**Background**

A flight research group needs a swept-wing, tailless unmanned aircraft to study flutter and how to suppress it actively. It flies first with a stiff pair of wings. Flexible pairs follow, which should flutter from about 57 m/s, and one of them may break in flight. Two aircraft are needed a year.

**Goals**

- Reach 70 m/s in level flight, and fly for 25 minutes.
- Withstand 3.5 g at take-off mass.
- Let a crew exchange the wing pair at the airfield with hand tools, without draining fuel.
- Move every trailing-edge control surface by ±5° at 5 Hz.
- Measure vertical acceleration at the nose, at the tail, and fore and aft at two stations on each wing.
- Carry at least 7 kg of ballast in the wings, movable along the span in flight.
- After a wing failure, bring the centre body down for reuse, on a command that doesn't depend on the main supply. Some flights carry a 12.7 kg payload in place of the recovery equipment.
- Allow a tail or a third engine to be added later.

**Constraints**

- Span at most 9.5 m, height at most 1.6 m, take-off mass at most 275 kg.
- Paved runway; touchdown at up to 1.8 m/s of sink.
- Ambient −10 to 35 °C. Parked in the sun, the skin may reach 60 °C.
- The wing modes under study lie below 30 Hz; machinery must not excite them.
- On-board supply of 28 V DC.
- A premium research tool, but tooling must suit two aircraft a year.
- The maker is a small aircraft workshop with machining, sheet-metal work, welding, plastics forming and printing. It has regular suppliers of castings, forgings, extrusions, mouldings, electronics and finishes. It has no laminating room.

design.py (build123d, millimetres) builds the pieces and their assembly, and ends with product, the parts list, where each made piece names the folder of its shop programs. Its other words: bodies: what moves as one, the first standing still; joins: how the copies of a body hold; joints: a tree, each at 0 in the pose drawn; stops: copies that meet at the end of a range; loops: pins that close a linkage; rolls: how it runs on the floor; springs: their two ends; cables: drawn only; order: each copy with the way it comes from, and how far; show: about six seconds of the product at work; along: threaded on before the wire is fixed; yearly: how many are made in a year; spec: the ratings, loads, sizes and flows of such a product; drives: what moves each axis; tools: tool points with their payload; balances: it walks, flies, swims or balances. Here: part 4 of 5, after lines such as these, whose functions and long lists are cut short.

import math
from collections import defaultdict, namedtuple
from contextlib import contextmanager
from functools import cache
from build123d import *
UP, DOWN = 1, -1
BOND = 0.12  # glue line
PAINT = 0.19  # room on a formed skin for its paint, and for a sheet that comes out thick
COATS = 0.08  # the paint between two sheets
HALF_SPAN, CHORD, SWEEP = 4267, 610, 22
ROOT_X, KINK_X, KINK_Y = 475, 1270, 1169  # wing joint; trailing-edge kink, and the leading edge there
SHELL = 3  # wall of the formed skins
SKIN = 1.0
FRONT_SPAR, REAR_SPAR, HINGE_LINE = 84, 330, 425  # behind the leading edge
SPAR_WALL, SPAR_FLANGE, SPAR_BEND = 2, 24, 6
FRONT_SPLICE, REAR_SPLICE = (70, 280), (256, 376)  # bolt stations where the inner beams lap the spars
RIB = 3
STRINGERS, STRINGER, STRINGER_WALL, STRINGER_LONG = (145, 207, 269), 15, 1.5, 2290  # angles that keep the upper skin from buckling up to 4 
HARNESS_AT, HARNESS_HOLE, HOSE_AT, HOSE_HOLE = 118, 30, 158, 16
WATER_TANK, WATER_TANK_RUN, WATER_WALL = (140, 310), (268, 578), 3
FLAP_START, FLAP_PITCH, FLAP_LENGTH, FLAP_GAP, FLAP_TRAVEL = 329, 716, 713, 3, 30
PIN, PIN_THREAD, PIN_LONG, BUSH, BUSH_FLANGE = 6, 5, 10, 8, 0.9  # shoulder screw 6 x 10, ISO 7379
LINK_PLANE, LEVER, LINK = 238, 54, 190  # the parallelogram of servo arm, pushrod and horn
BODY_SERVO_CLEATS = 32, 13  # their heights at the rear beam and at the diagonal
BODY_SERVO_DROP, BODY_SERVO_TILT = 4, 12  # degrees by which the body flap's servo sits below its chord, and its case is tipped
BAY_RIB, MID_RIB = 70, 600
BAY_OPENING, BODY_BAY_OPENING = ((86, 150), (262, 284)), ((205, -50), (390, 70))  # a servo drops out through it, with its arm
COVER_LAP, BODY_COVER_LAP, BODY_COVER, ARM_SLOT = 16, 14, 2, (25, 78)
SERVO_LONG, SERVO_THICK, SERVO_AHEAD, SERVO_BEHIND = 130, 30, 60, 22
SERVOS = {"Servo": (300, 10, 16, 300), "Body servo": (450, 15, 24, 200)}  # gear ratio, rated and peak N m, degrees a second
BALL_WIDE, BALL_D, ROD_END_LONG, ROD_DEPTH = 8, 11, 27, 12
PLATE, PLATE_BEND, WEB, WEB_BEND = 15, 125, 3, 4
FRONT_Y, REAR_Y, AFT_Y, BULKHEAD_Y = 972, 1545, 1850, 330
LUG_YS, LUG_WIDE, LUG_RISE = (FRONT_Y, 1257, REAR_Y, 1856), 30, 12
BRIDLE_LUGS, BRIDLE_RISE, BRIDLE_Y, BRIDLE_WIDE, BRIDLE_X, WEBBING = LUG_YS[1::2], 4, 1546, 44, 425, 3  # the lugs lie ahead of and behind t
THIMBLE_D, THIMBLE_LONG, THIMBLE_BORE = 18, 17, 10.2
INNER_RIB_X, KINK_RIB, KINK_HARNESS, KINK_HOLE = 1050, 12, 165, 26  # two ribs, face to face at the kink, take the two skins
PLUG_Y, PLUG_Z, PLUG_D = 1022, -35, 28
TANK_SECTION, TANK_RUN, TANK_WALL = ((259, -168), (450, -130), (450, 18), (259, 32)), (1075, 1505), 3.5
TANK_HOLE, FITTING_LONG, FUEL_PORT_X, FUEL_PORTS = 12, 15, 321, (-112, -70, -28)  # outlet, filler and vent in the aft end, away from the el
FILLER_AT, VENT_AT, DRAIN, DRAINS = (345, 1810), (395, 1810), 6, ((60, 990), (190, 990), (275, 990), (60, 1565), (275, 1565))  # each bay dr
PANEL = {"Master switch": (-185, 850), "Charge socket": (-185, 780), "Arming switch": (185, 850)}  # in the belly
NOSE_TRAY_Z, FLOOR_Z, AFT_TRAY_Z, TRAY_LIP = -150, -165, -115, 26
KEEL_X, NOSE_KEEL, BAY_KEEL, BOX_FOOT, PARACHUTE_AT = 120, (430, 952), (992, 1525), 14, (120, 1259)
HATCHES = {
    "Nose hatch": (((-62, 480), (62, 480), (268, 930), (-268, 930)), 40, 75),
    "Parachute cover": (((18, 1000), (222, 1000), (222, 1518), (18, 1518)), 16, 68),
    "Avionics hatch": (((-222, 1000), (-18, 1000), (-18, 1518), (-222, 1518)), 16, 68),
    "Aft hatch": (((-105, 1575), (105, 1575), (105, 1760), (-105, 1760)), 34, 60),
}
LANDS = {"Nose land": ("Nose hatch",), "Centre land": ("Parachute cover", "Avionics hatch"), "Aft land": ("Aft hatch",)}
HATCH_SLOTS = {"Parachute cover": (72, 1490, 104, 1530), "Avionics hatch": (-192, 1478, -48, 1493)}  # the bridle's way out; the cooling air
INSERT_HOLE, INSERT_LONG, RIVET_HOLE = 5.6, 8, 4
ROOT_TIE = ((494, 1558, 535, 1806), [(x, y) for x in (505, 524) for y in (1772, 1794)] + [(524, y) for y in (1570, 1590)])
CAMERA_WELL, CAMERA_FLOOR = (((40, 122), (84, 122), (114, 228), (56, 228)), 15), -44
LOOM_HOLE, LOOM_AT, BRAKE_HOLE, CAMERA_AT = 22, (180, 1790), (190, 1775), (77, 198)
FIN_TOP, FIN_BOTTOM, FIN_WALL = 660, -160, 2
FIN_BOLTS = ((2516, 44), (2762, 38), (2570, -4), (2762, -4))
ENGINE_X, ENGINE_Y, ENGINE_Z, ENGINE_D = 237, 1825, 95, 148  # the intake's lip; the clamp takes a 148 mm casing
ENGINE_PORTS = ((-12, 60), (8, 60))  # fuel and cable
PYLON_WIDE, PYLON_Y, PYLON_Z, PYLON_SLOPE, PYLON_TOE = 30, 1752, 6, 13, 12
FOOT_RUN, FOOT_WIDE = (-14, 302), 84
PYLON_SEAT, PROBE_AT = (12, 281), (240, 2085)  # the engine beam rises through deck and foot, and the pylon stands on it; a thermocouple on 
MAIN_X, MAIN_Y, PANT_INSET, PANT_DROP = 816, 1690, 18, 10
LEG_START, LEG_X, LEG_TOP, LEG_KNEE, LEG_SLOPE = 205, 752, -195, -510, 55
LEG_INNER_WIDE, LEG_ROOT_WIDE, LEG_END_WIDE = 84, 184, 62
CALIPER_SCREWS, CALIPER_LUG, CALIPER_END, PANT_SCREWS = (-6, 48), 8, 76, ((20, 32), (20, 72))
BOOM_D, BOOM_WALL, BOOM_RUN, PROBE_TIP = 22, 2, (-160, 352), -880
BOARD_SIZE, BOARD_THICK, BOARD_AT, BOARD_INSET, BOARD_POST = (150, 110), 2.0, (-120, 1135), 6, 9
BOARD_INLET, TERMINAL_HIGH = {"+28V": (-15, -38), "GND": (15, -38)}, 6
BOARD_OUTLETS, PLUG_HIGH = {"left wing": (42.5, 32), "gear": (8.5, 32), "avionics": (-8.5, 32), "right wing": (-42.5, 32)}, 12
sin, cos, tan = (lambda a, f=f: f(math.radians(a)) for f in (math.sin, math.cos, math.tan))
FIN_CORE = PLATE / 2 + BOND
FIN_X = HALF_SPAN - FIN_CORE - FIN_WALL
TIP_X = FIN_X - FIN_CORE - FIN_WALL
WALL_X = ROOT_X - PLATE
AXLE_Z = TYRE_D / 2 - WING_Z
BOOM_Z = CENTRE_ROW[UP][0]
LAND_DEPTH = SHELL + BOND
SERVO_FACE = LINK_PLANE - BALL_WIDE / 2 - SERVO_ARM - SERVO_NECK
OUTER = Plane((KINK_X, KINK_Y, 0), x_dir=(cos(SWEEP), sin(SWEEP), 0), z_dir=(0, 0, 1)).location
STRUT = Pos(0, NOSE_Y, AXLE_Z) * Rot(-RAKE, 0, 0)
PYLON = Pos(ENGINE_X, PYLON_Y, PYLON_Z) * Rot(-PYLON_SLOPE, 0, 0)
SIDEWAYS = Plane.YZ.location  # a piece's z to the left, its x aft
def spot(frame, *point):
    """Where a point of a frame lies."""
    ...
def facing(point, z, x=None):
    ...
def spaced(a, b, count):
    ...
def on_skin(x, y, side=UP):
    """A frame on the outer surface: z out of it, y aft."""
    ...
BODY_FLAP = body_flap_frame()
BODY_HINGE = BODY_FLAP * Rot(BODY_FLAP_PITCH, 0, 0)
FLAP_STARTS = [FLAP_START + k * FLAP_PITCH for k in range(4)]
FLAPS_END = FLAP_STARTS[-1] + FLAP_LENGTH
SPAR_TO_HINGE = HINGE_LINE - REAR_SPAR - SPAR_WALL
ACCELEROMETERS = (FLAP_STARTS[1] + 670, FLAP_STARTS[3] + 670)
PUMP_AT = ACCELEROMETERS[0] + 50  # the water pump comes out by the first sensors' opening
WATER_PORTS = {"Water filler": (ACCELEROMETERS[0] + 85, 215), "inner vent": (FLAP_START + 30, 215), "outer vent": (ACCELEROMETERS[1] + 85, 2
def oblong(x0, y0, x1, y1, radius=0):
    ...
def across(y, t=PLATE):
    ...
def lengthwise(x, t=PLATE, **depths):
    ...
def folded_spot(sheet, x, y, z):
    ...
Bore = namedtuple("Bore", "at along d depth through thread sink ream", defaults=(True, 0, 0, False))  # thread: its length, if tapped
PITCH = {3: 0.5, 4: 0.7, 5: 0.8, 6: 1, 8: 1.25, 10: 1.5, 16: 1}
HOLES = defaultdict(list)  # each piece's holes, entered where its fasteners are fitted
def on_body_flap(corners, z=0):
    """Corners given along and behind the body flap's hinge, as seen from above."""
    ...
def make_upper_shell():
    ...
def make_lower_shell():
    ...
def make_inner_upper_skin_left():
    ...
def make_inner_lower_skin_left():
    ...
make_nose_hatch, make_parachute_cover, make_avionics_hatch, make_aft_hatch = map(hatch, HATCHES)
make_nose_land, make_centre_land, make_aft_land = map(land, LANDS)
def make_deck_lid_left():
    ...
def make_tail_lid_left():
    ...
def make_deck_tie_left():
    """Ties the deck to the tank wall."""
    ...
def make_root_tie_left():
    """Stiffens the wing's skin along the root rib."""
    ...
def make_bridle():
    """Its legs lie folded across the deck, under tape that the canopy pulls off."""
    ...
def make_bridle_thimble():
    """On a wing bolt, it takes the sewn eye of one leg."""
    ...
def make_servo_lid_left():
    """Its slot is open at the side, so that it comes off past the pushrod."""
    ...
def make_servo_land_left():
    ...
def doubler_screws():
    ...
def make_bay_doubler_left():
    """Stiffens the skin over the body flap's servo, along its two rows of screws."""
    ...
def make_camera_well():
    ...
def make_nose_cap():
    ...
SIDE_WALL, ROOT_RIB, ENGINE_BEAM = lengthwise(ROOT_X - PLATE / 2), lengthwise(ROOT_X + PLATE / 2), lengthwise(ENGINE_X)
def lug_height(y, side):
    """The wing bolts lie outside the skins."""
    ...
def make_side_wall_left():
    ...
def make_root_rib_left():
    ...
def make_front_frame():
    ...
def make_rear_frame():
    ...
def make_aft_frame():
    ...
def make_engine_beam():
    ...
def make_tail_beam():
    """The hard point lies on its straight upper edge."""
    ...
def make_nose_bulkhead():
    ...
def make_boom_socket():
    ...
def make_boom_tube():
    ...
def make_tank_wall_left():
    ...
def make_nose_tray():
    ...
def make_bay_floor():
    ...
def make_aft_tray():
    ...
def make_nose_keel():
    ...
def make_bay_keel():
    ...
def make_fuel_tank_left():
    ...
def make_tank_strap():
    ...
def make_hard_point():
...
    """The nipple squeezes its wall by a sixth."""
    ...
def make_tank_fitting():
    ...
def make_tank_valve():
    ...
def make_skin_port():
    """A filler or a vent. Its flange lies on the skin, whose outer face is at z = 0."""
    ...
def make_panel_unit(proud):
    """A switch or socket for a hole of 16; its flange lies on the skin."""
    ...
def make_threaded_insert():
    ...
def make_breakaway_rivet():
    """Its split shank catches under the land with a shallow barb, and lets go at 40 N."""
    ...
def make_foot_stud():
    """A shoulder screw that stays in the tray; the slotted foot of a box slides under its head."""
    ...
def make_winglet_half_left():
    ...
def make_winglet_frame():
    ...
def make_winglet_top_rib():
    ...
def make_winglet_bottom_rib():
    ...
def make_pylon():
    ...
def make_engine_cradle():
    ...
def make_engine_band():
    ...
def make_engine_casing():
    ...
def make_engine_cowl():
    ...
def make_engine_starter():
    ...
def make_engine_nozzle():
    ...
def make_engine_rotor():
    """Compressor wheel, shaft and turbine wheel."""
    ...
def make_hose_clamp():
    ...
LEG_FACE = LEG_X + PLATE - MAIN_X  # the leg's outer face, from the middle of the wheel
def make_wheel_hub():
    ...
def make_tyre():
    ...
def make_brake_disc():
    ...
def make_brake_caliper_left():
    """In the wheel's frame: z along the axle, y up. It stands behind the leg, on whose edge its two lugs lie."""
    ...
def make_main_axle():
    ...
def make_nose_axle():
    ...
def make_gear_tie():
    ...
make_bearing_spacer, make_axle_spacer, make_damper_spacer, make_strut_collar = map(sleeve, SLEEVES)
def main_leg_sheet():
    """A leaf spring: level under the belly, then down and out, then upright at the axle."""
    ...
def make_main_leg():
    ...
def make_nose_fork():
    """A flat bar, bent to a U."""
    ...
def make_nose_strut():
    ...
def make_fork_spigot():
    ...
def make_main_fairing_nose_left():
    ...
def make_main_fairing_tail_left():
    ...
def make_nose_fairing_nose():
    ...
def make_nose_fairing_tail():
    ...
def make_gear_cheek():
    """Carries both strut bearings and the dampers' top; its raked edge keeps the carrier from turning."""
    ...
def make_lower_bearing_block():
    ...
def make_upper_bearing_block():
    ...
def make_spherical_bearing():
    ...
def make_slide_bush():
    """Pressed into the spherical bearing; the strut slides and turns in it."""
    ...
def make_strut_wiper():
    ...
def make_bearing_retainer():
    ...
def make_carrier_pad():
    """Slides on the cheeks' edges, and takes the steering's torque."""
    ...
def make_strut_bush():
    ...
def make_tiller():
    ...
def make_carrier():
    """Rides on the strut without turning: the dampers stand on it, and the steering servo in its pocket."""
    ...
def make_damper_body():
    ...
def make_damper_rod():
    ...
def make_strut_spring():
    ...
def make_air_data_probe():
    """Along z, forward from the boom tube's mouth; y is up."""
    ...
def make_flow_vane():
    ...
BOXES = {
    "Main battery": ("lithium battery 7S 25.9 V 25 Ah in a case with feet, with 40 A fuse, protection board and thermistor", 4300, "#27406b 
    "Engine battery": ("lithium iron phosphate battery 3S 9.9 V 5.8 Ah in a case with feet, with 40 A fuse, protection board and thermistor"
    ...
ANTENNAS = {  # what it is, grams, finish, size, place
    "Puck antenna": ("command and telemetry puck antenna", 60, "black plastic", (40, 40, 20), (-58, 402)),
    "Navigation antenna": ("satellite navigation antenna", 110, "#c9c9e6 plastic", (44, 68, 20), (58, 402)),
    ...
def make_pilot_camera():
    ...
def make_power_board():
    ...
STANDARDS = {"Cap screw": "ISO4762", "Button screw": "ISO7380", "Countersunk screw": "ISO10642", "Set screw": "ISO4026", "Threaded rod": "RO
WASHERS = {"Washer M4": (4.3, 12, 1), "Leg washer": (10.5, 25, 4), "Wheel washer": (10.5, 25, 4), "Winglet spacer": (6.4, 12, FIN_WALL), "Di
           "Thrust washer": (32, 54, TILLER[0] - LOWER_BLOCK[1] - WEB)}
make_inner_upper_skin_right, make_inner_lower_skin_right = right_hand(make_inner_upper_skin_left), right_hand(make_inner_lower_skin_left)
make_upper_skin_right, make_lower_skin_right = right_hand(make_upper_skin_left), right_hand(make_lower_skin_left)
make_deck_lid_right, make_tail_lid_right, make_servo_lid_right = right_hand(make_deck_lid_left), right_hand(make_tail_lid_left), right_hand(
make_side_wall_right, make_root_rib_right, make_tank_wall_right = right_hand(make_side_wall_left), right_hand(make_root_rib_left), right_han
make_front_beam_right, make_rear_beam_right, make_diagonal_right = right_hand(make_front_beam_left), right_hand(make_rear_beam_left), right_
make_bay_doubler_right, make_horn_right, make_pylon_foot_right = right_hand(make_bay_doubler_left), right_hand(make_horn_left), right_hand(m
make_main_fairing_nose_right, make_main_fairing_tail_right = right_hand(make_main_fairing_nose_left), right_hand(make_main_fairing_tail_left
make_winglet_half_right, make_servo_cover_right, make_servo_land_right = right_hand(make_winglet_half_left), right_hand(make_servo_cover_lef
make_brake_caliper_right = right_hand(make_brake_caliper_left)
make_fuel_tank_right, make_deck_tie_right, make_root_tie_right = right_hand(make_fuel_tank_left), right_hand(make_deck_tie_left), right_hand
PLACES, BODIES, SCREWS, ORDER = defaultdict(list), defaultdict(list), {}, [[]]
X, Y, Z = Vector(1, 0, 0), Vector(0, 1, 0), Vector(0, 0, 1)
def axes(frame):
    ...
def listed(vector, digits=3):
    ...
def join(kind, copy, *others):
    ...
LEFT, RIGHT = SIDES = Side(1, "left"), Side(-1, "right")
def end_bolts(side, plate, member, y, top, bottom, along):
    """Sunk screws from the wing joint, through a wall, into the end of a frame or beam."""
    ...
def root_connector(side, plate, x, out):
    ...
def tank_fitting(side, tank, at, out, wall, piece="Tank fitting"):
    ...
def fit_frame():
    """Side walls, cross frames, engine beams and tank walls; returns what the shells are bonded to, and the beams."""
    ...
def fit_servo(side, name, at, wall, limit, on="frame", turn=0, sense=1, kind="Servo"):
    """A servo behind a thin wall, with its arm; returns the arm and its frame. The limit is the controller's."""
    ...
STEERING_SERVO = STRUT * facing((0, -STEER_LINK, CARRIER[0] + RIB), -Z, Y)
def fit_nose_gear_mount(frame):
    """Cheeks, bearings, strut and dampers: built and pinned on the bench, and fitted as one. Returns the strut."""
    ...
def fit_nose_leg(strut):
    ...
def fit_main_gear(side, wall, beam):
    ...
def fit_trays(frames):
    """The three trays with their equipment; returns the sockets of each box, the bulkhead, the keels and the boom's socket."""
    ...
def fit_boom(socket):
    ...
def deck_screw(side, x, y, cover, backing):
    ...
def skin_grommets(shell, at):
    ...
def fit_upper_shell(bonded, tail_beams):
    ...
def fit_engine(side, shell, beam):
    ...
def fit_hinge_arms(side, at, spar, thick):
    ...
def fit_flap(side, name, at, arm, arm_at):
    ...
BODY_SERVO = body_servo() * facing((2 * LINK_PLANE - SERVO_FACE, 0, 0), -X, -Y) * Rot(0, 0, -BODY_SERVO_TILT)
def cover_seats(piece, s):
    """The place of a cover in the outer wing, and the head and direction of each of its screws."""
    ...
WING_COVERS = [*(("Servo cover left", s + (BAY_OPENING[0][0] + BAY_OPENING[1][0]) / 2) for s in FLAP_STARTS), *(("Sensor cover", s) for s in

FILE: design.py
def servo_lid_seats():
    (x0, y0), (x1, y1) = BODY_BAY_OPENING
    return [on_skin(*place, DOWN) for x in spaced(x0 + 10, x1 - 10, 2) for place in on_body_flap([(x, y - LINK) for y in (y0 - BODY_COVER_LAP / 2, y1 + BODY_COVER_LAP / 2)], -45)]


def fit_wing_covers(side, inner_skin):
    for piece, s in WING_COVERS:
        at, seats = cover_seats(piece, s)
        cover = side.put(piece, at, -Z, 40)
        for head, inward in seats:
            side.screw("Button screw", 4, 6, head, inward, (cover, SKIN), (None, 0))
    cover = side.put("Servo lid left", come=-Z, travel=50)
    for at in servo_lid_seats():
        side.screw("Button screw", 4, 14, spot(at, 0, 0, PAINT + BODY_COVER), -axes(at)[2], (cover, BODY_COVER), (None, PAINT), (inner_skin, SHELL), (None, 0))


def fit_kink(side, front, rear):
    """The two ribs between the beams, and those ahead of and behind them."""
    span, chord, _ = axes(OUTER)
    kink, splice = (side.put(piece, web.at, Z, 120, flip="z") for piece, web in KINK_WEBS.items())
    join("glue", kink, splice)
    for rib, way in ((kink, -1), (splice, 1)):
        side.screw("Countersunk screw", 6, 30, (KINK_X + way * KINK_RIB / 2, REAR_Y + PLATE / 2, way * 6), -Y, (rear, PLATE), (rib, 0))
    x = KINK_X - KINK_RIB
    side.cleat("Swept cleat", Vector(x, station_at(x, FRONT_SPAR + PLATE), 0), chord, -span, [(front, PLATE)], [(kink, KINK_RIB), (splice, KINK_RIB)])
    ends = [side.put(piece, SEAM_WEB.at, Z, 120, flip="z") for piece in ("Kink nose rib", "Kink tail rib")]
    for rib, beam in zip(ends, (front, rear)):
        join("glue", rib, beam)
    return kink, splice, *ends


def fit_body_servo_cleats(side, rib, rear, diagonal):
    at, (front, back) = BODY_SERVO_WEB.at, BODY_SERVO_CLEATS
    out = axes(at)[2]
    side.cleat("Swept cleat", spot(at, body_servo_rib_front(-RIB / 2), front, -RIB / 2), Y, (Y * out.Y - out).normalized(), [(rear, PLATE)], [(rib, RIB)])
    corner, face, ahead = spot(at, 0, back, RIB / 2), spot(BODY_HINGE, 0, -SPAR_TO_HINGE - WEB, 0), -axes(BODY_HINGE)[1]
    corner += axes(at)[0] * (face - corner).dot(ahead) / axes(at)[0].dot(ahead)
    side.cleat("Square cleat", corner, ahead, out, [(diagonal, WEB)], [(rib, RIB)], from_above=True)


def fit_winglet(side, tip):
    at = Pos(FIN_X, 0, 0) * SIDEWAYS
    with side.group(f"{side.word} winglet", X, 30):
        inner = side.put("Winglet half right", Pos(FIN_X, 0, 0) * Rot(0, 0, 180) * SIDEWAYS)
        core = [side.put(piece, at, X, 30, flip="z") for piece in ("Winglet frame", "Winglet top rib", "Winglet bottom rib")]
        outer = side.put("Winglet half left", at, X, 30)
        join("glue", inner, outer, *core)
        join("glue", outer, *core)
        for y, z in FIN_BOLTS:  # the screws clamp metal only
            for skin_half, out in ((outer, X), (inner, -X)):
                seat = Vector(FIN_X, y, z) + out * FIN_CORE
                side.bore(skin_half, seat + out * FIN_WALL, -out, WASHERS["Winglet spacer"][1] + 0.5, FIN_WALL)
                join("glue", side.put("Winglet spacer", facing(seat, out), out, 10), core[0])
    for y, z in FIN_BOLTS:
        side.screw("Button screw", 6, 35, (HALF_SPAN, y, z), -X, (None, FIN_WALL + BOND), (core[0], PLATE), (None, BOND + FIN_WALL), (tip, PLATE))

def fit_wing(side, wall):
    span, chord, _ = axes(OUTER)
    flaps = [(f"{side.word} body flap", BODY_FLAP)] + [(f"{side.word} flap {k + 1}", OUTER * Pos(s, HINGE_LINE, 0)) for k, s in enumerate(FLAP_STARTS)]
    with side.group(f"{side.word} wing", X, 60):
        root = side.put("Root rib left", ROOT_RIB.at)
        root_connector(side, root, ROOT_X + PLATE, X)
        front, rear = side.put("Front beam left", come=X, travel=30), side.put("Rear beam left", come=X, travel=30)
        for beam, y, sheet in ((front, FRONT_Y, front_beam_sheet()), (rear, REAR_Y, rear_beam_sheet())):
            end = sheet.flat.intersect(oblong(-200, 25, 200, 30)).faces()[0].bounding_box()
            end_bolts(side, root, beam, y, end.max.X, end.min.X, X)
        diagonal, (a, b) = side.put("Diagonal left", come=Z, travel=150), diagonal_ends()
        for z in (-9, 9):
            side.screw("Cap screw", 5, 12, (a.X + WEB, a.Y + 22, round(ROOT_RIB.middle(a.Y + 22)) + z), -X, (diagonal, WEB), (root, 0))
        for x in (18, 40):
            side.screw("Cap screw", 5, 12, (b.X + x, b.Y + WEB, round(across(REAR_Y).middle(b.X + x))), -Y, (diagonal, WEB), (rear, 0))
        spars = []
        for piece, beam, n, way, stations, z in (("Front spar", front, FRONT_SPAR, -1, spaced(*FRONT_SPLICE, 3), 11), ("Rear spar", rear, REAR_SPAR, 1, spaced(*REAR_SPLICE, 2), 9)):
            spars.append(spar := side.put(piece, OUTER, chord * way, 30, flip="z"))
            join("glue", spar, beam)
            for s in stations:
                for height in (-z, z):
                    side.screw("Cap screw", 6, 16, on_outer(s, n + way * SPAR_WALL, height), -chord * way, (spar, SPAR_WALL), (beam, PLATE))
            for s in ACCELEROMETERS:
                join("glue", side.put("Accelerometer", facing(on_outer(s, n), -chord * way, span), -chord * way, 20), spar)
        fit_hinge_arms(side, BODY_HINGE, diagonal, WEB)
        for _, at in flaps[1:]:
            fit_hinge_arms(side, at, spars[1], SPAR_WALL)

        kink, splice, nose_rib, tail_rib = fit_kink(side, front, rear)
        tip, x = side.put("Tip rib", lengthwise(TIP_X - PLATE / 2).at, X, 30, flip="z"), TIP_X - PLATE
        for spar, n in zip(spars, (FRONT_SPAR, REAR_SPAR + SPAR_WALL)):
            side.cleat("Swept cleat", Vector(x, station_at(x, n), 0), chord, -span, [(spar, SPAR_WALL)], [(tip, PLATE)])
        with side.group(f"{flaps[0][0]} servo", axes(BODY_FLAP)[2], 140):
            servo_rib = side.put("Body servo rib", BODY_SERVO_WEB.at, flip="z")
            arms = [fit_servo(side, flaps[0][0], BODY_SERVO, servo_rib, FLAP_TRAVEL, turn=BODY_SERVO_TILT, sense=-1, kind="Body servo")]
        fit_body_servo_cleats(side, servo_rib, rear, diagonal)

        with side.group(f"{side.word} inner lower skin", -Z, 150):
            servo_land = side.put("Servo land left")
            for at in servo_lid_seats():
                side.insert(servo_land, spot(at, 0, 0, -LAND_DEPTH), axes(at)[2])
            inner_lower = side.put("Inner lower skin left", come=-Z, travel=30)
        with side.group(f"{side.word} lower skin", -Z, 60):
            lower, nose = side.put("Lower skin left", OUTER), side.put("Leading edge", OUTER, Z, 20, flip="z")
            for head, inward in (seat for cover in WING_COVERS for seat in cover_seats(*cover)[1]):
                side.clinch(lower, head + inward * (2 * SKIN + COATS), inward, SKIN)
            for name, place in WATER_PORTS.items():
                side.through_skin("Vent port" if "vent" in name else name, lower, OUTER * under_wing(*place), 10, COATS / 2, SKIN)
        inner = [root, front, rear, diagonal, kink, tail_rib, side.put("Inner rib", lengthwise(INNER_RIB_X).at, Z, 120, flip="z")]
        outer = [*spars, tip, splice, nose]
        outer += [side.put("Closing rib", OUTER * Pos(s, 0, 0) * SIDEWAYS, Z, 80, flip="z") for s in (FLAP_START - FLAP_GAP - RIB / 2, FLAPS_END + FLAP_GAP + RIB / 2)]
        ribs = [side.put("Wing rib", OUTER * Pos(s + x, 0, 0) * SIDEWAYS, Z, 80, flip="z") for s in FLAP_STARTS for x in (BAY_RIB, MID_RIB)]
        for name, at in flaps[1:]:
            with side.group(f"{name} servo", Z, 110):
                ribs.append(side.put("Servo rib", at * Pos(SERVO_FACE + RIB / 2, -HINGE_LINE, 0) * SIDEWAYS, flip="z"))
                arms.append(fit_servo(side, name, at * Pos(SERVO_FACE, -LINK, 0) * SIDEWAYS, ribs[-1], FLAP_TRAVEL))
        side.grommet(HARNESS_HOLE, HARNESS_HOLES[0] + X * RIB / 2, X)
        faces = [s + x + RIB / 2 for s in FLAP_STARTS for x in (BAY_RIB, SERVO_FACE + RIB / 2, MID_RIB)]
        for hole, n in ((HARNESS_HOLE, HARNESS_AT), (HOSE_HOLE, HOSE_AT)):
            for s in faces:
                side.grommet(hole, on_outer(s, n), span)
        for k, s in enumerate(FLAP_STARTS):
            with side.group(f"{side.word} water tank {k + 1}", Z, 80):
                tank = side.put("Water tank", OUTER * Pos(s + sum(WATER_TANK_RUN) / 2, 0, 0) * SIDEWAYS, flip="z")
                for x, way in zip(WATER_TANK_RUN, (-1, 1)):
                    tank_fitting(side, tank, on_outer(s + x, HOSE_AT), span * way, WATER_WALL, "Tank valve" if (k, way) in ((0, -1), (3, 1)) else "Tank fitting")
            join("glue", tank, lower)
        pump = side.put("Water pump", facing(on_outer(PUMP_AT, REAR_SPAR), -chord, Z), Z, 80)
        for s in (PUMP_AT - 18, PUMP_AT + 18):
            side.screw("Cap screw", 4, 10, on_outer(s, REAR_SPAR + SPAR_WALL), -chord, (spars[1], SPAR_WALL), (pump, 0))
        for rib in ribs:
            join("glue", rib, *spars)
        seats = [OUTER * Pos(along_wing(KINK_X + KINK_RIB + 2, n + STRINGER) + STRINGER_LONG / 2, 0, 0) * SIDEWAYS * stringer_seat(n) for n in STRINGERS]
        stringers = [side.put("Stringer", at, -axes(at)[1], 30, flip="z") for at in seats]

        with side.group(f"{side.word} inner upper skin", Z, 150):
            inner_upper = side.put("Inner upper skin left")
            doubler = side.put("Bay doubler left", come=-Z, travel=30)
            for x, y in doubler_screws():
                deck_screw(side, x, y, inner_upper, doubler)
            tie = side.put("Root tie left", come=-Z, travel=30)
            for x, y in ROOT_TIE[1]:
                deck_screw(side, x, y, inner_upper, tie)
        upper = side.put("Upper skin left", OUTER, Z, 80)
        join("glue", inner_lower, inner_upper, servo_land, *inner)
        join("glue", inner_upper, doubler, tie, servo_rib, nose_rib, *inner)
        join("glue", servo_land, servo_rib)
        join("glue", lower, upper, *outer, *ribs)
        join("glue", upper, *outer, *ribs, *stringers)
        fit_wing_covers(side, inner_lower)
        for (name, at), arm in zip(flaps, arms):
            fit_flap(side, name, at, *arm)
        fit_winglet(side, tip)
    for y in LUG_YS:
        for level in (UP, DOWN):
            at, anchor = Vector(ROOT_X + PLATE, y, lug_height(y, level)), level == UP and y in BRIDLE_LUGS
            if anchor:
                side.put("Bridle thimble", facing(at - X * (2 * PLATE + THIMBLE_LONG), X), Z, 30)
            side.bolt(10, 60 if anchor else 45, at, -X, (root, PLATE), (wall, PLATE), (None, THIMBLE_LONG * anchor))


def fit_aircraft():
    frames, walls, beams, tail_beams, bonded = fit_frame()
    sockets, bulkhead, keels, boom_socket = fit_trays(frames)
    strut = fit_nose_gear_mount(frames[FRONT_Y])
    with LEFT.group("lower shell", [Z * -100, axes(STRUT)[2] * -280], 0):
        lower = LEFT.put("Lower shell")
        for side in SIDES:
            for piece, place in (("Fuel filler", FILLER_AT), ("Vent port", VENT_AT)):
                side.through_skin(piece, lower, on_skin(*place, DOWN), 10, PAINT, SHELL)
            for at in (on_skin(*place, DOWN) for place in DRAINS):
                side.bore(lower, at.position, -axes(at)[2], DRAIN, SHELL)
        for piece, place in PANEL.items():
            LEFT.through_skin(piece, lower, on_skin(*place, DOWN), 16, PAINT, SHELL)
    cap = LEFT.put("Nose cap", come=Z, travel=150)
    join("glue", lower, cap, bulkhead, *keels, *tail_beams.values(), *bonded)
    skin_grommets(lower, on_skin(*BRAKE_HOLE, DOWN))
    fit_nose_leg(strut)
    fit_boom(boom_socket)
    upper = fit_upper_shell([lower, cap, bulkhead, *bonded], tail_beams)
    for side in SIDES:
        fit_engine(side, upper, beams[side])
        fit_main_gear(side, walls[side], beams[side])
        fit_wing(side, walls[side])
    return sockets




def hop(start, end, z, *via):
    """Up from a socket, along at one height, and into the other socket."""
    return [start, *((x, y, z) for x, y, *_ in (start, *via, end)), end]


def gland(servo, lead):
    return [spot(servo, -SERVO_AHEAD - 9 - out, 0, 20 - SERVO_LONG) for out in (lead, 0)]


def under_antenna(piece):
    at = on_skin(*ANTENNAS[piece][4])
    return [spot(at, 0, 0, -32), at.position]


def wire_body(sockets):
    battery, contactor, computer, radio, receiver, air_data, (gyro,), navigation, brake = (
        sockets[name] for name in ("Main battery", "Contactor", "Flight computer", "Radio", "Termination receiver", "Air data unit", "Rate gyro", "Navigation unit", "Brake actuator"))
    board = Vector(*BOARD_AT, FLOOR_Z + BOARD_POST + BOARD_THICK)
    plugs = {name: board + Vector(*place, PLUG_HIGH) for name, place in BOARD_OUTLETS.items()}
    lane = 108  # between the dampers and the batteries
    belly = {piece: [spot(on_skin(*place, DOWN), 0, 0, -depth) for depth in (28, 48)] for piece, place in PANEL.items()}
    for side, socket in zip(SIDES, contactor):
        start, charge, controller = side.way(battery[1]), side.way(battery[0]), [*map(side.way, sockets["Engine controller"])]
        LEFT.cable("power", 8, *hop(start, socket, 5, (start.X, socket.Y)))
        outlet, bus, end = plugs[f"{side.word} wing"], computer[1 if side is LEFT else 2], side.sign * (WALL_X - 20)
        for d, z, lead in ((10, -14, [outlet, (outlet.X, outlet.Y, PLUG_Z - 14), (outlet.X, PLUG_Y, PLUG_Z - 14)]),
                           (5, 14, [*hop(bus, bus, -15)[:2], (bus.X + side.sign * 70, bus.Y, -15), (bus.X + side.sign * 70, PLUG_Y, PLUG_Z + 14)])):
            LEFT.cable("power" if z < 0 else "signal", d, *lead, (side.sign * 340, PLUG_Y, PLUG_Z + z), (side.sign * 400, PLUG_Y, PLUG_Z + z / 3), (end, PLUG_Y, PLUG_Z + z / 3))
        LEFT.cable("signal", 4, *hop(computer[5], controller[4], -20, (-20, 1500), (side.sign * 20, 1580), (side.sign * 20, controller[4].Y)))
        LEFT.cable("signal", 3, *hop(receiver[4], controller[3], 18, (lane, 700), (lane, 995), (20, 1010), (20, 1580), (controller[3].X, 1600)))  # fuel cut
        LEFT.cable("signal", 3, *hop(radio[1], radio[1], -5)[:2], (side.sign * 300, 800, -5), *map(side.way, under_antenna("Wing camera")))
        riser = [*belly["Charge socket"], (-185, 940, -185), (-185, 990, -185)]
        LEFT.cable("power", 5, *riser, *hop(Vector(-185, 990, 0), charge, -8, (charge.X, 990))[1:])
        LEFT.cable("power", 4, *riser, *hop(Vector(-185, 990, 0), side.way(sockets["Engine battery"][1]), -6, (-26, 1010), (-26, 1585))[1:])
    for piece, socket, z, via in (("Master switch", contactor[4], -70, ()), ("Arming switch", receiver[3], -30, ((lane, 992), (lane, 700)))):
        x = math.copysign(200, PANEL[piece][0])
        LEFT.cable("signal", 3, *belly[piece], (x, 940, -180), (x, 988, -180), *hop(Vector(x, 988, 0), socket, z, *via)[1:])
    for x, y in BOARD_INLET.values():  # plus and minus, 16 mm2 each
        LEFT.cable("power", 8, *hop(contactor[2] + X * math.copysign(4, x), board + Vector(x, y, TERMINAL_HIGH), -55))
    LEFT.cable("power", 6, *hop(plugs["avionics"], computer[0], -15))
    LEFT.cable("power", 6, *hop(plugs["gear"], brake[0], -25, (-20, 1175), (-20, 1570)))
    LEFT.cable("signal", 4, *hop(computer[6], brake[0], -12, (-10, 1480), (-10, 1570)))
    LEFT.cable("power", 6, *hop(plugs["gear"], (-lane, 640, -72), -72, (-lane - 40, 1110), (-lane - 40, 1010), (-lane, 990))[:-2], (-lane, 600, -20), (-40, 590, 10), *gland(STEERING_SERVO, 70), end="carrier")
    LEFT.cable("signal", 5, *hop(computer[3], radio[4], 22, (-lane, 1000), (-lane, 680)))
    LEFT.cable("signal", 5, *hop(computer[3], gyro, 30, (-lane, 1000), (-lane, 600)))
    LEFT.cable("signal", 4, *hop(gyro, air_data[1], -65))
    LEFT.cable("signal", 5, *hop(computer[4], navigation[0], -18))
    LEFT.cable("power", 4, *hop(plugs["avionics"], radio[0], -2, (-lane, 1000), (-lane, 680)))
    LEFT.cable("signal", 4, *hop(receiver[2], contactor[3], -22, (lane, 700), (lane, 995), (-40, 995)))
    LEFT.cable("signal", 4, *hop(receiver[1], sockets["Parachute"][0], 52, (lane, 700), (lane, 1005), (65, 1040), (65, 1130)))
    LEFT.cable("signal", 3, *hop(Vector(0, 366, NOSE_TRAY_Z + 14), air_data[1], -112)[:2], (60, 366, -112), (60, air_data[1].Y, -75), *hop(air_data[1], air_data[1], -75)[2:])
    LEFT.cable("signal", 3, *hop(Vector(0, 1810, AFT_TRAY_Z + 14), brake[0], -32, (15, 1722), (15, 1680)))
    x0, _, x1, _ = HATCH_SLOTS["Parachute cover"]  # four legs of flat aramid webbing, each for 20 kN, leave the canister by the cover's notch
    for x in spaced(x0 + 7, x1 - 7, 3):
        way = [spot(on_skin(x, y), 0, 0, z) for y, z in ((1492, -20), (1498, 2), (BRIDLE_Y - BRIDLE_WIDE / 2, 2))]
        LEFT.cable("bridle", WEBBING, (x, PARACHUTE_AT[1] + 200, FLOOR_Z + BOXES["Parachute"][3][2]), *way)
    for side in SIDES:
        for y in BRIDLE_LUGS:
            way, x, r = math.copysign(1, y - BRIDLE_Y), WALL_X - THIMBLE_LONG / 2 + 1, (THIMBLE_D + WEBBING) / 2
            deck = [spot(on_skin(*p), 0, 0, 2) for p in ((BRIDLE_X, BRIDLE_Y + way * 8), *((x - 4, v) for v in spaced(BRIDLE_Y + way * 30, y - way * 60, 4)))]
            eye = [(x, y + way * j * r, lug_height(y, UP) + k * r) for j, k in ((-1, -1), (1, -1), (1, 1), (-1, 1))]
            side.cable("bridle", WEBBING, *deck, *eye, deck[-1] + Z * WEBBING)
    LEFT.cable("signal", 3, (0, BOOM_RUN[0] + 50, BOOM_Z + 5), (0, 362, BOOM_Z + 5), (0, 378, -56), (0, air_data[1].Y, -56), air_data[1])  # the vanes
    for x in (-4, 4):
        LEFT.cable("air", 4, (x, BOOM_RUN[0] + 50, BOOM_Z), (x, 366, BOOM_Z), (x, 384, -64), (x, air_data[0].Y, -64), air_data[0] + X * x)
    LEFT.cable("signal", 3, (CAMERA_AT[0], CAMERA_AT[1] + 7, CAMERA_FLOOR), (CAMERA_AT[0], CAMERA_AT[1] + 7, -62), (-90, 290, -62), (-90, 480, -62), *hop(radio[1], radio[1], -62)[2:])
    for piece, socket, z, via in (("Puck antenna", radio[2], -10, ()), ("Command antenna", receiver[0], 40, ((lane, 700), (lane, 1000))), ("Patch antenna", radio[3], 12, ((-lane, 700), (-lane, 1400))),
                                  ("Navigation antenna", navigation[1], 0, ((-75, 1400), (-75, 1020), (-lane, 990), (-lane, 480)))):
        LEFT.cable("signal", 3, *hop(socket, socket, z, *via)[:-2], *under_antenna(piece))


def wire_engine_and_brake(side, sockets):
    controller, pump, trap, (x, y), (hole_x, hole_y) = sockets["Engine controller"], sockets["Fuel pump"], sockets["Air trap"], LOOM_AT, BRAKE_HOLE
    side.cable("power", 5, *hop(sockets["Engine battery"][0], controller[1], -32))
    side.cable("power", 4, *hop(controller[2], pump[1], -45))
    for (z, along), kind, d, start, shift in zip(ENGINE_PORTS, ("fuel", "signal"), (6, 7), (pump[0], controller[0]), (-4, 4)):
        port = Vector(ENGINE_X - ENGINE_D / 2 - 6, ENGINE_Y + along, ENGINE_Z + z)
        side.cable(kind, d, *hop(start, (x + shift, y, 0), -38)[:-1], (x + shift, y, 30), port + Vector(-36, -48, 0), port - X * 36, port)
    beside = [spot(PYLON, PYLON_WIDE / 2 + 12, v, 3) for v in (40, FOOT_RUN[1] - 14)]
    side.cable("signal", 2, *hop(controller[0], (x, y - 6, 0), -42)[:-1], (x, y - 6, 22), (x + 30, y - 30, 28), (ENGINE_X + 27, y - 30, 28), *beside, spot(on_skin(*PROBE_AT), 0, -26, 6), spot(on_skin(*PROBE_AT), 0, -12, 2))
    # Fuel: clunk, outlet, air trap, pump, engine. The filler has a dip tube, so that the tank is also emptied by it
    outlet, filler, vent = (Vector(FUEL_PORT_X, TANK_RUN[1] + FITTING_LONG, z) for z in FUEL_PORTS)
    side.cable("fuel", 6, outlet, outlet + Y * 105, (200, outlet.Y + 105, -40), (200, 1700, -30), (140, trap[0].Y, -22), (trap[0].X, trap[0].Y, -22), trap[0])
    side.cable("fuel", 6, *hop(trap[1], pump[2], -24, (trap[1].X + 40, trap[1].Y), (pump[2].X + 25, pump[2].Y)))
    for kind, port, place in (("fuel", filler, FILLER_AT), ("air", vent, VENT_AT)):
        side.cable(kind, 6, port, port + Y * 90, *(spot(on_skin(*place, DOWN), 0, 0, -depth) for depth in (56, 22)))
    inside, floor = Y * -(FITTING_LONG + 8.5), TANK_SECTION[0][1] + 16
    clunk = Vector(285, TANK_RUN[1] - 60, floor)
    side.cable("fuel", 4, outlet + inside, outlet + inside - Y * 170, clunk - Y * 130, clunk)  # a limp tube
    side.cable("fuel", 10, clunk, clunk + Y * 25)  # its felt clunk follows the fuel
    side.cable("fuel", 4, filler + inside, filler + inside - Y * 40, (282, TANK_RUN[0] + 120, floor + 30), (282, TANK_RUN[0] + 40, floor - 2))
    side.cable("air", 4, vent + inside, vent + inside - Y * 40, (282, TANK_RUN[0] + 120, 5), (282, TANK_RUN[0] + 40, TANK_SECTION[3][1] - 10))
    nut = spot(on_skin(*FILLER_AT, DOWN), 0, 0, -6)
    side.cable("earth", 3, nut - X * 8, nut + Vector(-40, 0, 14), (ENGINE_X + PLATE / 2, nut.Y + 22, nut.Z + 14))  # bonds the filler to the frame
    sheet, start = main_leg_sheet(), sockets["Brake actuator"][1 if side is LEFT else 2]
    (shoulder, knee), root, tip = sheet.ahead, LEG_ROOT_WIDE / 2 + 2.6, LEG_END_WIDE / 2 + 2.6
    edge = [(LEG_INNER_WIDE / 2 + 2.6, 50), (root, WALL_X - LEG_START - 10), *((root, shoulder.start + shoulder.width * k) for k in (0.5, 1)), *((tip, knee.start + knee.width * k) for k in (0, 0.5, 1))]
    caliper = Vector(MAIN_X + LEG_FACE - PLATE / 2, MAIN_Y + 52, AXLE_Z + CALIPER_SCREWS[1] - 7)
    side.cable("brake", 4, *hop(start, (hole_x, hole_y, LEG_TOP - PLATE / 2), -28), *(folded_spot(sheet, -w, v, PLATE / 2) + Y * MAIN_Y for w, v in edge), caliper + Z * 30, caliper)


BEAM_PASS = Vector(ROOT_X + PLATE + 42 + 4 * 88 + 36, REAR_Y, -25)  # a window of the rear beam


def wire_wing(side):
    start = Vector(ROOT_X + PLATE + 20, PLUG_Y, PLUG_Z)
    pump, lanes = REAR_SPAR - BOXES["Water pump"][3][2], iter(range(0, 360, 40))

    def harness(d, s, *branch):
        """From the root connector through the ribs, in a lane of its own, to the station s."""
        angle = next(lanes)
        lane = Vector(0, 8 * cos(angle), 8 * sin(angle))
        run = [start + X * 60, HARNESS_HOLES[0], HARNESS_HOLES[1] - X * 30, HARNESS_HOLES[1] + X * 30, on_outer(FLAP_START, HARNESS_AT), on_outer(s, HARNESS_AT)]
        side.cable("signal", d, start + lane * 0.8, *(p + lane for p in run), *branch)

    sensors = [(s, n) for s in ACCELEROMETERS for n in (FRONT_SPAR + 14, REAR_SPAR - 14)]
    for s, sensor in zip(FLAP_STARTS, sensors):
        plug = gland(OUTER * Pos(s + SERVO_FACE, HINGE_LINE - LINK, 0) * SIDEWAYS, 0)[0]  # a loop of slack lets the servo drop out, to be unplugged
        harness(6, s + 180, on_outer(s + 200, 142, -20), on_outer(s + SERVO_FACE + 20 - SERVO_LONG, 135, -20), plug - axes(OUTER)[1] * 28, plug)
        harness(3, sensor[0], on_outer(*sensor))
    harness(5, PUMP_AT - 20, on_outer(PUMP_AT, 165, 10), on_outer(PUMP_AT, pump, 10))
    lead, end = gland(BODY_SERVO, 21)
    along = axes(BODY_FLAP)[0]
    side.cable("signal", 6, start, start + X * 40, BEAM_PASS - Y * 70, BEAM_PASS + Y * 45, lead + along * 62, lead, end)
    ends = [(s + WATER_TANK_RUN[0] - FITTING_LONG, s + WATER_TANK_RUN[1] + FITTING_LONG) for s in FLAP_STARTS]

    def past_servo(k, *corners):
        return [on_outer(FLAP_STARTS[k] + x, HOSE_AT, z) for x, z in corners]

    def port(name):
        return [spot(OUTER * under_wing(*WATER_PORTS[name]), 0, 0, -depth) for depth in (42, 22)]

    # In a row: vent, float valve, tank 1, tank 2, pump, tank 3, tank 4, float valve, vent. Inside, a port that faces the pump has a dip tube, the other a riser.
    # The filler's hose joins at the pump's inner side: it fills and drains tanks 1 and 2 directly, and tanks 3 and 4 through the pump
    for k, s in enumerate(FLAP_STARTS):
        for x, way in zip(WATER_TANK_RUN, (1, -1)):
            z = -29 if (way < 0) == (k < 2) else 12
            side.cable("water", 4, on_outer(s + x + way * 8.5, HOSE_AT), on_outer(s + x + way * 30, HOSE_AT), on_outer(s + x + way * 30, HOSE_AT + 8, z))
    under_plug = (BAY_RIB + 12, 0), (112, -13), (150, -13), (195, 0)
    side.cable("air", 6, *port("inner vent")[::-1], on_outer(FLAP_START + 40, HOSE_AT), *past_servo(0, *under_plug), on_outer(ends[0][0], HOSE_AT))
    side.cable("water", 6, on_outer(ends[0][1], HOSE_AT), *past_servo(1, *under_plug), on_outer(ends[1][0], HOSE_AT))
    side.cable("water", 6, on_outer(ends[1][1], HOSE_AT), *(on_outer(PUMP_AT - 20, n, -10) for n in (HOSE_AT, pump)))
    side.cable("water", 6, on_outer(PUMP_AT - 20, pump, 4), on_outer(PUMP_AT - 20, pump - 45, 4), *port("Water filler"))
    side.cable("water", 6, *(on_outer(PUMP_AT + 20, n, -10) for n in (pump, HOSE_AT)), *past_servo(2, (BAY_RIB - 12, 0), *under_plug), on_outer(ends[2][0], HOSE_AT))
    side.cable("water", 6, on_outer(ends[2][1], HOSE_AT), *past_servo(3, *under_plug), on_outer(ends[3][0], HOSE_AT))
    side.cable("air", 6, on_outer(ends[3][1], HOSE_AT), on_outer(WATER_PORTS["outer vent"][0] - 20, HOSE_AT), *port("outer vent"))


SOCKETS = fit_aircraft()
wire_body(SOCKETS)
for each in SIDES:
    wire_engine_and_brake(each, SOCKETS)
    wire_wing(each)


# ---------------------------------------------------------------- The product


FORMED, PRINTED = "PC", "PA12"
GREY, RED, BLACK, BARE = "#d4d4d4 paint", "#7c2600 paint", "#141414 paint", "aluminium"
MADE = {
    (FORMED, GREY): ("Upper shell", "Inner upper skin left", "Inner lower skin left", *HATCHES, "Lower shell"),
    (FORMED, "white plastic"): (*LANDS, "Bay doubler left", "Servo land left", "Deck tie left", "Root tie left"),
    (FORMED, RED): ("Winglet half left",),
    (PRINTED, GREY): ("Nose cap", "Deck lid left", "Tail lid left", "Servo lid left"),
    (PRINTED, RED): ("Winglet top rib", "Winglet bottom rib"),
    (PRINTED, BLACK): ("Camera well", "Main fairing nose left", "Main fairing tail left", "Nose fairing nose", "Nose fairing tail"),
    ("HDPE", "white plastic"): ("Fuel tank left",),
    ("acetal (POM)", "white plastic"): ("Carrier pad",),
    ("PVC", "white plastic"): ("Water tank",),
    ("aluminium 7075-T6", BARE): ("Side wall left", "Root rib left", "Front frame", "Rear frame", "Aft frame", "Engine beam", "Front beam left", "Rear beam left", "Gear cheek", "Hinge arm", "Servo arm", "Tiller"),
    ("aluminium 7075-T6", BLACK): ("Main leg",),
    ("aluminium 6061-T6", BARE): ("Front spar", "Rear spar", "Inner rib", "Kink rib", "Wing rib", "Servo rib", "Body servo rib", "Closing rib", "Flap rib", "Flap end rib", "Winglet frame", "Nose bulkhead", "Boom socket", "Boom tube",
                                  "Hard point", "Engine band", "Lower bearing block", "Upper bearing block", "Nose keel", "Bay keel", "Gear tie", "Bearing spacer", "Axle spacer", "Damper spacer", "Strut collar",
                                  "Splice rib", "Kink nose rib", "Kink tail rib", "Tail beam", "Bearing retainer"),
    ("aluminium 6063-T6", BARE): ("Stringer", "Tail strip"),
    ("aluminium 6063-T6", GREY): ("Leading edge",),
    ("aluminium 6061-T6", RED): ("Tip rib",),
    ("aluminium 6061-T6", GREY): ("Upper skin left", "Lower skin left", "Flap skin", "Servo cover left", "Sensor cover"),
    ("aluminium 6061-T6", "black anodised"): ("Pylon", "Pylon foot left", "Engine cradle", "Carrier"),
    ("aluminium 5052-H32", BARE): ("Diagonal left", "Tank wall left", "Nose tray", "Bay floor", "Aft tray", *CLEATS),
    ("alloy steel 42CrMo4", "steel"): ("Main axle", "Nose axle"),
    ("stainless steel 303", "stainless steel"): ("Bridle thimble",),
    ("alloy steel 42CrMo4", "chrome"): ("Nose strut",),
    ("structural steel S355", BLACK): ("Nose fork", "Fork spigot"),
    ("structural steel S355", GREY): ("Horn left",),
    ("stainless steel 420", "stainless steel"): ("Brake disc",),
    ("spring steel", "#c0281e paint"): ("Strut spring",),
    ("FR4", "green"): ("Power board",),
}
ENGINE = "turbojet 400 N with starter motor, igniter, speed sensor and thermocouple"
PROBE, WHEEL, ROD_END, DAMPER = "air data probe with two flow vanes", "aircraft wheel 180 x 50 with tyre", "rod end M5 female", "coil-over oil damper 240 x 75"
BOUGHT = {  # what it is, grams, finish, material
    **{f"{kind} {part}": (f"brushless rotary servo 28 V 80 W, {ratio}:1 steel gears, absolute encoder, sealed, with a locking socket", *row)
       for kind, (ratio, *_) in SERVOS.items() for part, row in (("case", (610, "#303034 paint", "aluminium")), ("output", (40, "steel", "steel")))},
    "Rod end": (ROD_END, 12, "zinc steel", "steel"), "Rod end ball": (ROD_END, 4, "steel", "steel"),
    "Engine casing": (ENGINE, 2350, "stainless steel", "stainless steel"), "Engine cowl": (ENGINE, 260, "#c818c8 paint", "aluminium"), "Engine starter": (ENGINE, 190, BLACK, "aluminium"),
    "Engine nozzle": (ENGINE, 220, "#96783c paint", "stainless steel"), "Engine rotor": (ENGINE, 630, "steel", "steel"),
    "Hose clamp": ("worm-drive hose clamp 140 to 160", 45, "stainless steel", "stainless steel"),
    "Wheel hub": (WHEEL, 620, BARE, "aluminium"), "Tyre": (WHEEL, 640, "black rubber", "rubber"),
    **{f"Brake caliper {hand}": (f"hydraulic brake caliper for a disc of 120 x 8, post mount, {hand} hand", 340, "black anodised", "aluminium") for hand in ("left", "right")},
    "Damper body": (DAMPER, 290, "black anodised", "aluminium"), "Damper rod": (DAMPER, 160, "chrome", "steel"),
    "Spherical bearing": ("spherical plain bearing GE35, PTFE lined", 220, "steel", "steel"),
    "Slide bush": ("oil-filled sintered bronze bush 30 x 35 x 25, ISO 2795", 42, "bronze", "bronze"), "Strut wiper": ("metal-cased wiper 30 x 42 x 7, NBR", 10, "black rubber", "rubber NBR"),
    "Thrust washer": ("PTFE-lined thrust washer 32 x 54 x 2", 20, "bronze", "bronze"), "Disc spacer": ("spacer 4.2 x 9 x 5", 2, "stainless steel", "stainless steel"),
    "Strut bush": ("flanged plain bush 30 x 34 x 20, PTFE lined", 40, "bronze", "bronze"), "Hinge bush": ("flanged plain bush 6 x 8 x 8, PTFE lined", 2, "bronze", "bronze"),
    "Tank strap": ("webbing strap 25 mm with buckle", 45, "black fabric", "fabric"), "Tank bush": ("tank bush for a hole of 12, FKM", 1, "black rubber", "rubber FKM"),
    "Tank fitting": ("barbed push-in tank fitting with cap nut, for a 6 mm hose", 9, "brass", "brass"), "Tank valve": ("barbed push-in float vent valve, for a 6 mm hose", 12, "brass", "brass"),
    "Fuel filler": ("self-closing fuel filler valve, bulkhead M10, for a 6 mm hose", 10, BARE, "aluminium"),
    "Water filler": ("self-closing fill and drain valve, bulkhead M10, for a 6 mm hose", 10, BARE, "aluminium"), "Vent port": ("vent nipple, bulkhead M10, for a 6 mm hose", 6, BARE, "aluminium"),
    "Master switch": ("sealed key switch 28 V 2 A, bulkhead M16 x 1", 35, "stainless steel", "stainless steel"), "Arming switch": ("sealed pull-pin safety switch 28 V 5 A, bulkhead M16 x 1", 25, "#c0281e paint", "aluminium"),
    "Charge socket": ("sealed charging socket, 8 contacts of 10 A, bulkhead M16 x 1", 25, "black anodised", "aluminium"), "Jam nut M16": ("panel nut M16 x 1", 4, "brass", "brass"),
    "Threaded insert": ("heat-set threaded insert M4 x 8", 1, "brass", "brass"), "Foot stud": ("shoulder screw 6 x 3 with M4 thread and locking patch", 3, "stainless steel", "stainless steel"),
    "Breakaway rivet": ("push-in nylon panel clip for a hole of 4, pulls out at 40 N", 0.3, "white plastic", "PA6"),
    "Bridle": ("four-leg parachute bridle of aramid webbing, under aluminium tape", 320, "#9aa0a8 fabric", "fabric"),
    "Hinge pin": ("shoulder screw 6 x 10 with M5 thread and locking patch", 6, "blackened steel", "steel"), "Cross pin": ("slotted spring pin 5 x 40", 4, "blackened steel", "spring steel"),
    "Air data probe": (PROBE, 330, "stainless steel", "stainless steel"), "Flow vane": (PROBE, 6, "dark grey paint", "aluminium"),
    "Pilot camera": ("pilot's camera 12 V 2 W with microphone", 110, "#e07818 paint", "aluminium"),
    "Root connector": ("blind-mate connector, 12 power contacts of 13 A and 19 signal contacts", 70, "dark grey paint", "aluminium"),
    **{f"Grommet {hole}": (f"cable grommet for a hole of {hole} in 3 mm", hole // 8, "black rubber", "rubber") for hole in (HOSE_HOLE, LOOM_HOLE, HARNESS_HOLE)},
    "Washer M4": ("washer DIN 9021 M4", 1, "zinc steel", "steel"), "Leg washer": ("washer DIN 7349 M10", 13, "zinc steel", "steel"), "Wheel washer": ("washer DIN 7349 M10", 13, "zinc steel", "steel"),
    "Winglet spacer": ("spacer 6.4 x 12 x 2", 0.5, RED, "aluminium"),
    **{piece: (*row[:3], "plastic" if "plastic" in row[2] else "aluminium") for piece, row in (BOXES | ANTENNAS).items()},
}
STANDARD = {"Jam nut M5": "ISO4035 M5", "Jam nut M10": "ISO4035 M10", "Clinch nut": "CLINCH M4", "Lock nut M5": "ISO7040 M5", "Lock nut M10": "ISO7040 M10",
            "Bearing inner ring": "BEARING 6004", "Bearing outer ring": "BEARING 6004", "Board post": f"STANDOFF M3x{BOARD_POST + WEB}",
            **{piece: f"{STANDARDS[kind]} {piece.split()[-1]}" for piece, (kind, _, _) in SCREWS.items()}}


# Threads along z: size, from and to
STUDS = {"Hinge pin": (PIN_THREAD, 0, -9.5), "Foot stud": (4, 0, -5.5), **dict.fromkeys(("Fuel filler", "Water filler", "Vent port"), (10, 0, -11)), **dict.fromkeys(PANEL, (16, 0, -13))}
NUT_THREADS = {"Threaded insert": (4, 0, INSERT_LONG), "Jam nut M16": (16, 0, 5)}


def tapped(piece):
    if piece in STUDS | NUT_THREADS:
        d, start, end = (STUDS | NUT_THREADS)[piece]
        return [{"male": piece in STUDS, "d": d, "pitch": PITCH[d], "from": [0, 0, start], "to": [0, 0, end]}]
    holes = HOLES[piece] if piece != "Rod end" else [Bore(X * ROD_END_LONG, -X, 5, 0, thread=ROD_DEPTH + 3)]
    return [{"male": False, "d": h.d, "pitch": PITCH[h.d], "from": listed(h.at), "to": listed(h.at + h.along * h.thread)} for h in holes if h.thread]


def piece_list():
    pieces = {}
    for (material, finish), names in MADE.items():
        for name in {hand: None for name in names for hand in (name, name.replace(" left", " right"))}:
            pieces[name] = {"folder": name.lower().replace(" ", "_"), "material": material, "finish": finish}
    for name, (what, grams, finish, material) in BOUGHT.items():
        pieces[name] = {"bought": what, "grams": grams, "finish": finish, "material": material, **({"threads": tapped(name)} if tapped(name) else {})}
    pieces["Breakaway rivet"]["flexible"] = True
    return pieces | {name: {"bought": what} for name, what in STANDARD.items()}


def placed(piece, shape):
    return [at * shape for at in PLACES[piece]]


if __name__ == "__main__":
    assembly = Compound(children=[
        *placed("Upper shell", make_upper_shell()),  # Upper shell
        *placed("Inner upper skin left", make_inner_upper_skin_left()),  # Inner upper skin left
        *placed("Inner upper skin right", make_inner_upper_skin_right()),  # Inner upper skin right
        *placed("Inner lower skin left", make_inner_lower_skin_left()),  # Inner lower skin left
        *placed("Inner lower skin right", make_inner_lower_skin_right()),  # Inner lower skin right
        *placed("Nose hatch", make_nose_hatch()),  # Nose hatch
        *placed("Parachute cover", make_parachute_cover()),  # Parachute cover
        *placed("Avionics hatch", make_avionics_hatch()),  # Avionics hatch
        *placed("Aft hatch", make_aft_hatch()),  # Aft hatch
        *placed("Lower shell", make_lower_shell()),  # Lower shell
        *placed("Nose land", make_nose_land()),  # Nose land
        *placed("Centre land", make_centre_land()),  # Centre land
        *placed("Aft land", make_aft_land()),  # Aft land
        *placed("Bay doubler left", make_bay_doubler_left()),  # Bay doubler left
        *placed("Bay doubler right", make_bay_doubler_right()),  # Bay doubler right
        *placed("Servo land left", make_servo_land_left()),  # Servo land left
        *placed("Servo land right", make_servo_land_right()),  # Servo land right
        *placed("Winglet half left", make_winglet_half_left()),  # Winglet half left
        *placed("Winglet half right", make_winglet_half_right()),  # Winglet half right
        *placed("Nose cap", make_nose_cap()),  # Nose cap
        *placed("Deck lid left", make_deck_lid_left()),  # Deck lid left
        *placed("Deck lid right", make_deck_lid_right()),  # Deck lid right
        *placed("Tail lid left", make_tail_lid_left()),  # Tail lid left
        *placed("Tail lid right", make_tail_lid_right()),  # Tail lid right
        *placed("Servo lid left", make_servo_lid_left()),  # Servo lid left
        *placed("Servo lid right", make_servo_lid_right()),  # Servo lid right
        *placed("Deck tie left", make_deck_tie_left()),  # Deck tie left
        *placed("Deck tie right", make_deck_tie_right()),  # Deck tie right
        *placed("Root tie left", make_root_tie_left()),  # Root tie left
        *placed("Root tie right", make_root_tie_right()),  # Root tie right
        *placed("Winglet top rib", make_winglet_top_rib()),  # Winglet top rib
        *placed("Winglet bottom rib", make_winglet_bottom_rib()),  # Winglet bottom rib
        *placed("Camera well", make_camera_well()),  # Camera well
        *placed("Main fairing nose left", make_main_fairing_nose_left()),  # Main fairing nose left

        *placed("Main fairing nose right", make_main_fairing_nose_right()),  # Main fairing nose right
        *placed("Main fairing tail left", make_main_fairing_tail_left()),  # Main fairing tail left
        *placed("Main fairing tail right", make_main_fairing_tail_right()),  # Main fairing tail right
        *placed("Nose fairing nose", make_nose_fairing_nose()),  # Nose fairing nose
        *placed("Nose fairing tail", make_nose_fairing_tail()),  # Nose fairing tail
        *placed("Fuel tank left", make_fuel_tank_left()),  # Fuel tank left
        *placed("Fuel tank right", make_fuel_tank_right()),  # Fuel tank right
        *placed("Water tank", make_water_tank()),  # Water tank
        *placed("Side wall left", make_side_wall_left()),  # Side wall left
        *placed("Side wall right", make_side_wall_right()),  # Side wall right
        *placed("Root rib left", make_root_rib_left()),  # Root rib left
        *placed("Root rib right", make_root_rib_right()),  # Root rib right
        *placed("Front frame", make_front_frame()),  # Front frame
        *placed("Rear frame", make_rear_frame()),  # Rear frame
        *placed("Aft frame", make_aft_frame()),  # Aft frame
        *placed("Engine beam", make_engine_beam()),  # Engine beam
        *placed("Front beam left", make_front_beam_left()),  # Front beam left
        *placed("Front beam right", make_front_beam_right()),  # Front beam right
        *placed("Rear beam left", make_rear_beam_left()),  # Rear beam left
        *placed("Rear beam right", make_rear_beam_right()),  # Rear beam right
        *placed("Gear cheek", make_gear_cheek()),  # Gear cheek
        *placed("Hinge arm", make_hinge_arm()),  # Hinge arm
        *placed("Servo arm", make_servo_arm()),  # Servo arm
        *placed("Tiller", make_tiller()),  # Tiller
        *placed("Main leg", make_main_leg()),  # Main leg
        *placed("Front spar", make_front_spar()),  # Front spar
        *placed("Rear spar", make_rear_spar()),  # Rear spar
        *placed("Inner rib", make_inner_rib()),  # Inner rib
        *placed("Kink rib", make_kink_rib()),  # Kink rib
        *placed("Splice rib", make_splice_rib()),  # Splice rib
        *placed("Kink nose rib", make_kink_nose_rib()),  # Kink nose rib
        *placed("Kink tail rib", make_kink_tail_rib()),  # Kink tail rib
        *placed("Leading edge", make_leading_edge()),  # Leading edge
        *placed("Stringer", make_stringer()),  # Stringer
        *placed("Tail strip", make_tail_strip()),  # Tail strip
        *placed("Swept cleat", make_swept_cleat()),  # Swept cleat
        *placed("Square cleat", make_square_cleat()),  # Square cleat
        *placed("Wing rib", make_wing_rib()),  # Wing rib
        *placed("Servo rib", make_servo_rib()),  # Servo rib
        *placed("Body servo rib", make_body_servo_rib()),  # Body servo rib
        *placed("Closing rib", make_closing_rib()),  # Closing rib
        *placed("Flap rib", make_flap_rib()),  # Flap rib
        *placed("Flap end rib", make_flap_end_rib()),  # Flap end rib
        *placed("Winglet frame", make_winglet_frame()),  # Winglet frame
        *placed("Nose bulkhead", make_nose_bulkhead()),  # Nose bulkhead
        *placed("Boom socket", make_boom_socket()),  # Boom socket
        *placed("Boom tube", make_boom_tube()),  # Boom tube
        *placed("Hard point", make_hard_point()),  # Hard point
        *placed("Tail beam", make_tail_beam()),  # Tail beam
        *placed("Engine band", make_engine_band()),  # Engine band
        *placed("Lower bearing block", make_lower_bearing_block()),  # Lower bearing block
        *placed("Bearing retainer", make_bearing_retainer()),  # Bearing retainer
        *placed("Upper bearing block", make_upper_bearing_block()),  # Upper bearing block
        *placed("Nose keel", make_nose_keel()),  # Nose keel
        *placed("Bay keel", make_bay_keel()),  # Bay keel
        *placed("Gear tie", make_gear_tie()),  # Gear tie
        *placed("Bearing spacer", make_bearing_spacer()),  # Bearing spacer
        *placed("Axle spacer", make_axle_spacer()),  # Axle spacer
        *placed("Damper spacer", make_damper_spacer()),  # Damper spacer
        *placed("Strut collar", make_strut_collar()),  # Strut collar
        *placed("Tip rib", make_tip_rib()),  # Tip rib
        *placed("Upper skin left", make_upper_skin_left()),  # Upper skin left
        *placed("Upper skin right", make_upper_skin_right()),  # Upper skin right
        *placed("Lower skin left", make_lower_skin_left()),  # Lower skin left
        *placed("Lower skin right", make_lower_skin_right()),  # Lower skin right
        *placed("Flap skin", make_flap_skin()),  # Flap skin
        *placed("Servo cover left", make_servo_cover_left()),  # Servo cover left
        *placed("Servo cover right", make_servo_cover_right()),  # Servo cover right
        *placed("Sensor cover", make_sensor_cover()),  # Sensor cover
        *placed("Pylon", make_pylon()),  # Pylon
        *placed("Pylon foot left", make_pylon_foot_left()),  # Pylon foot left
        *placed("Pylon foot right", make_pylon_foot_right()),  # Pylon foot right
        *placed("Engine cradle", make_engine_cradle()),  # Engine cradle
        *placed("Carrier", make_carrier()),  # Carrier
        *placed("Carrier pad", make_carrier_pad()),  # Carrier pad
        *placed("Diagonal left", make_diagonal_left()),  # Diagonal left
        *placed("Diagonal right", make_diagonal_right()),  # Diagonal right
        *placed("Tank wall left", make_tank_wall_left()),  # Tank wall left
        *placed("Tank wall right", make_tank_wall_right()),  # Tank wall right
        *placed("Nose tray", make_nose_tray()),  # Nose tray
        *placed("Bay floor", make_bay_floor()),  # Bay floor
        *placed("Aft tray", make_aft_tray()),  # Aft tray
        *placed("Main axle", make_main_axle()),  # Main axle
        *placed("Nose axle", make_nose_axle()),  # Nose axle
        *placed("Nose strut", make_nose_strut()),  # Nose strut
        *placed("Nose fork", make_nose_fork()),  # Nose fork
        *placed("Fork spigot", make_fork_spigot()),  # Fork spigot
        *placed("Bridle thimble", make_bridle_thimble()),  # Bridle thimble
        *placed("Horn left", make_horn_left()),  # Horn left
        *placed("Horn right", make_horn_right()),  # Horn right
        *placed("Brake disc", make_brake_disc()),  # Brake disc
        *placed("Strut spring", make_strut_spring()),  # Strut spring
        *placed("Power board", make_power_board()),  # Power board
        *placed("Servo case", servo_case("Servo case")),  # Servo case
        *placed("Servo output", servo_output("Servo output")),  # Servo output
        *placed("Body servo case", servo_case("Body servo case")),  # Body servo case
        *placed("Body servo output", servo_output("Body servo output")),  # Body servo output
        *placed("Rod end", make_rod_end()),  # Rod end
        *placed("Rod end ball", make_rod_end_ball()),  # Rod end ball
        *placed("Engine casing", make_engine_casing()),  # Engine casing
        *placed("Engine cowl", make_engine_cowl()),  # Engine cowl
        *placed("Engine starter", make_engine_starter()),  # Engine starter
        *placed("Engine nozzle", make_engine_nozzle()),  # Engine nozzle
        *placed("Engine rotor", make_engine_rotor()),  # Engine rotor
        *placed("Hose clamp", make_hose_clamp()),  # Hose clamp
        *placed("Wheel hub", make_wheel_hub()),  # Wheel hub
        *placed("Tyre", make_tyre()),  # Tyre
        *placed("Brake caliper left", make_brake_caliper_left()),  # Brake caliper left
        *placed("Brake caliper right", make_brake_caliper_right()),  # Brake caliper right
        *placed("Damper body", make_damper_body()),  # Damper body
        *placed("Damper rod", make_damper_rod()),  # Damper rod
        *placed("Spherical bearing", make_spherical_bearing()),  # Spherical bearing
        *placed("Slide bush", make_slide_bush()),  # Slide bush
        *placed("Strut wiper", make_strut_wiper()),  # Strut wiper
        *placed("Thrust washer", ring(*WASHERS["Thrust washer"])),  # Thrust washer
        *placed("Disc spacer", ring(*WASHERS["Disc spacer"])),  # Disc spacer
        *placed("Strut bush", make_strut_bush()),  # Strut bush
        *placed("Hinge bush", make_hinge_bush()),  # Hinge bush
        *placed("Tank strap", make_tank_strap()),  # Tank strap
        *placed("Tank bush", make_tank_bush()),  # Tank bush
        *placed("Tank fitting", make_tank_fitting()),  # Tank fitting
        *placed("Tank valve", make_tank_valve()),  # Tank valve
        *placed("Fuel filler", make_skin_port()),  # Fuel filler
        *placed("Water filler", make_skin_port()),  # Water filler
        *placed("Vent port", make_skin_port()),  # Vent port
        *placed("Master switch", make_panel_unit(5)),  # Master switch
        *placed("Arming switch", make_panel_unit(7)),  # Arming switch
        *placed("Charge socket", make_panel_unit(4)),  # Charge socket
        *placed("Threaded insert", make_threaded_insert()),  # Threaded insert
        *placed("Foot stud", make_foot_stud()),  # Foot stud
        *placed("Breakaway rivet", make_breakaway_rivet()),  # Breakaway rivet
        *placed("Bridle", make_bridle()),  # Bridle
        *placed("Hinge pin", make_hinge_pin()),  # Hinge pin
        *placed("Cross pin", make_cross_pin()),  # Cross pin
        *placed("Air data probe", make_air_data_probe()),  # Air data probe
        *placed("Flow vane", make_flow_vane()),  # Flow vane
        *placed("Pilot camera", make_pilot_camera()),  # Pilot camera
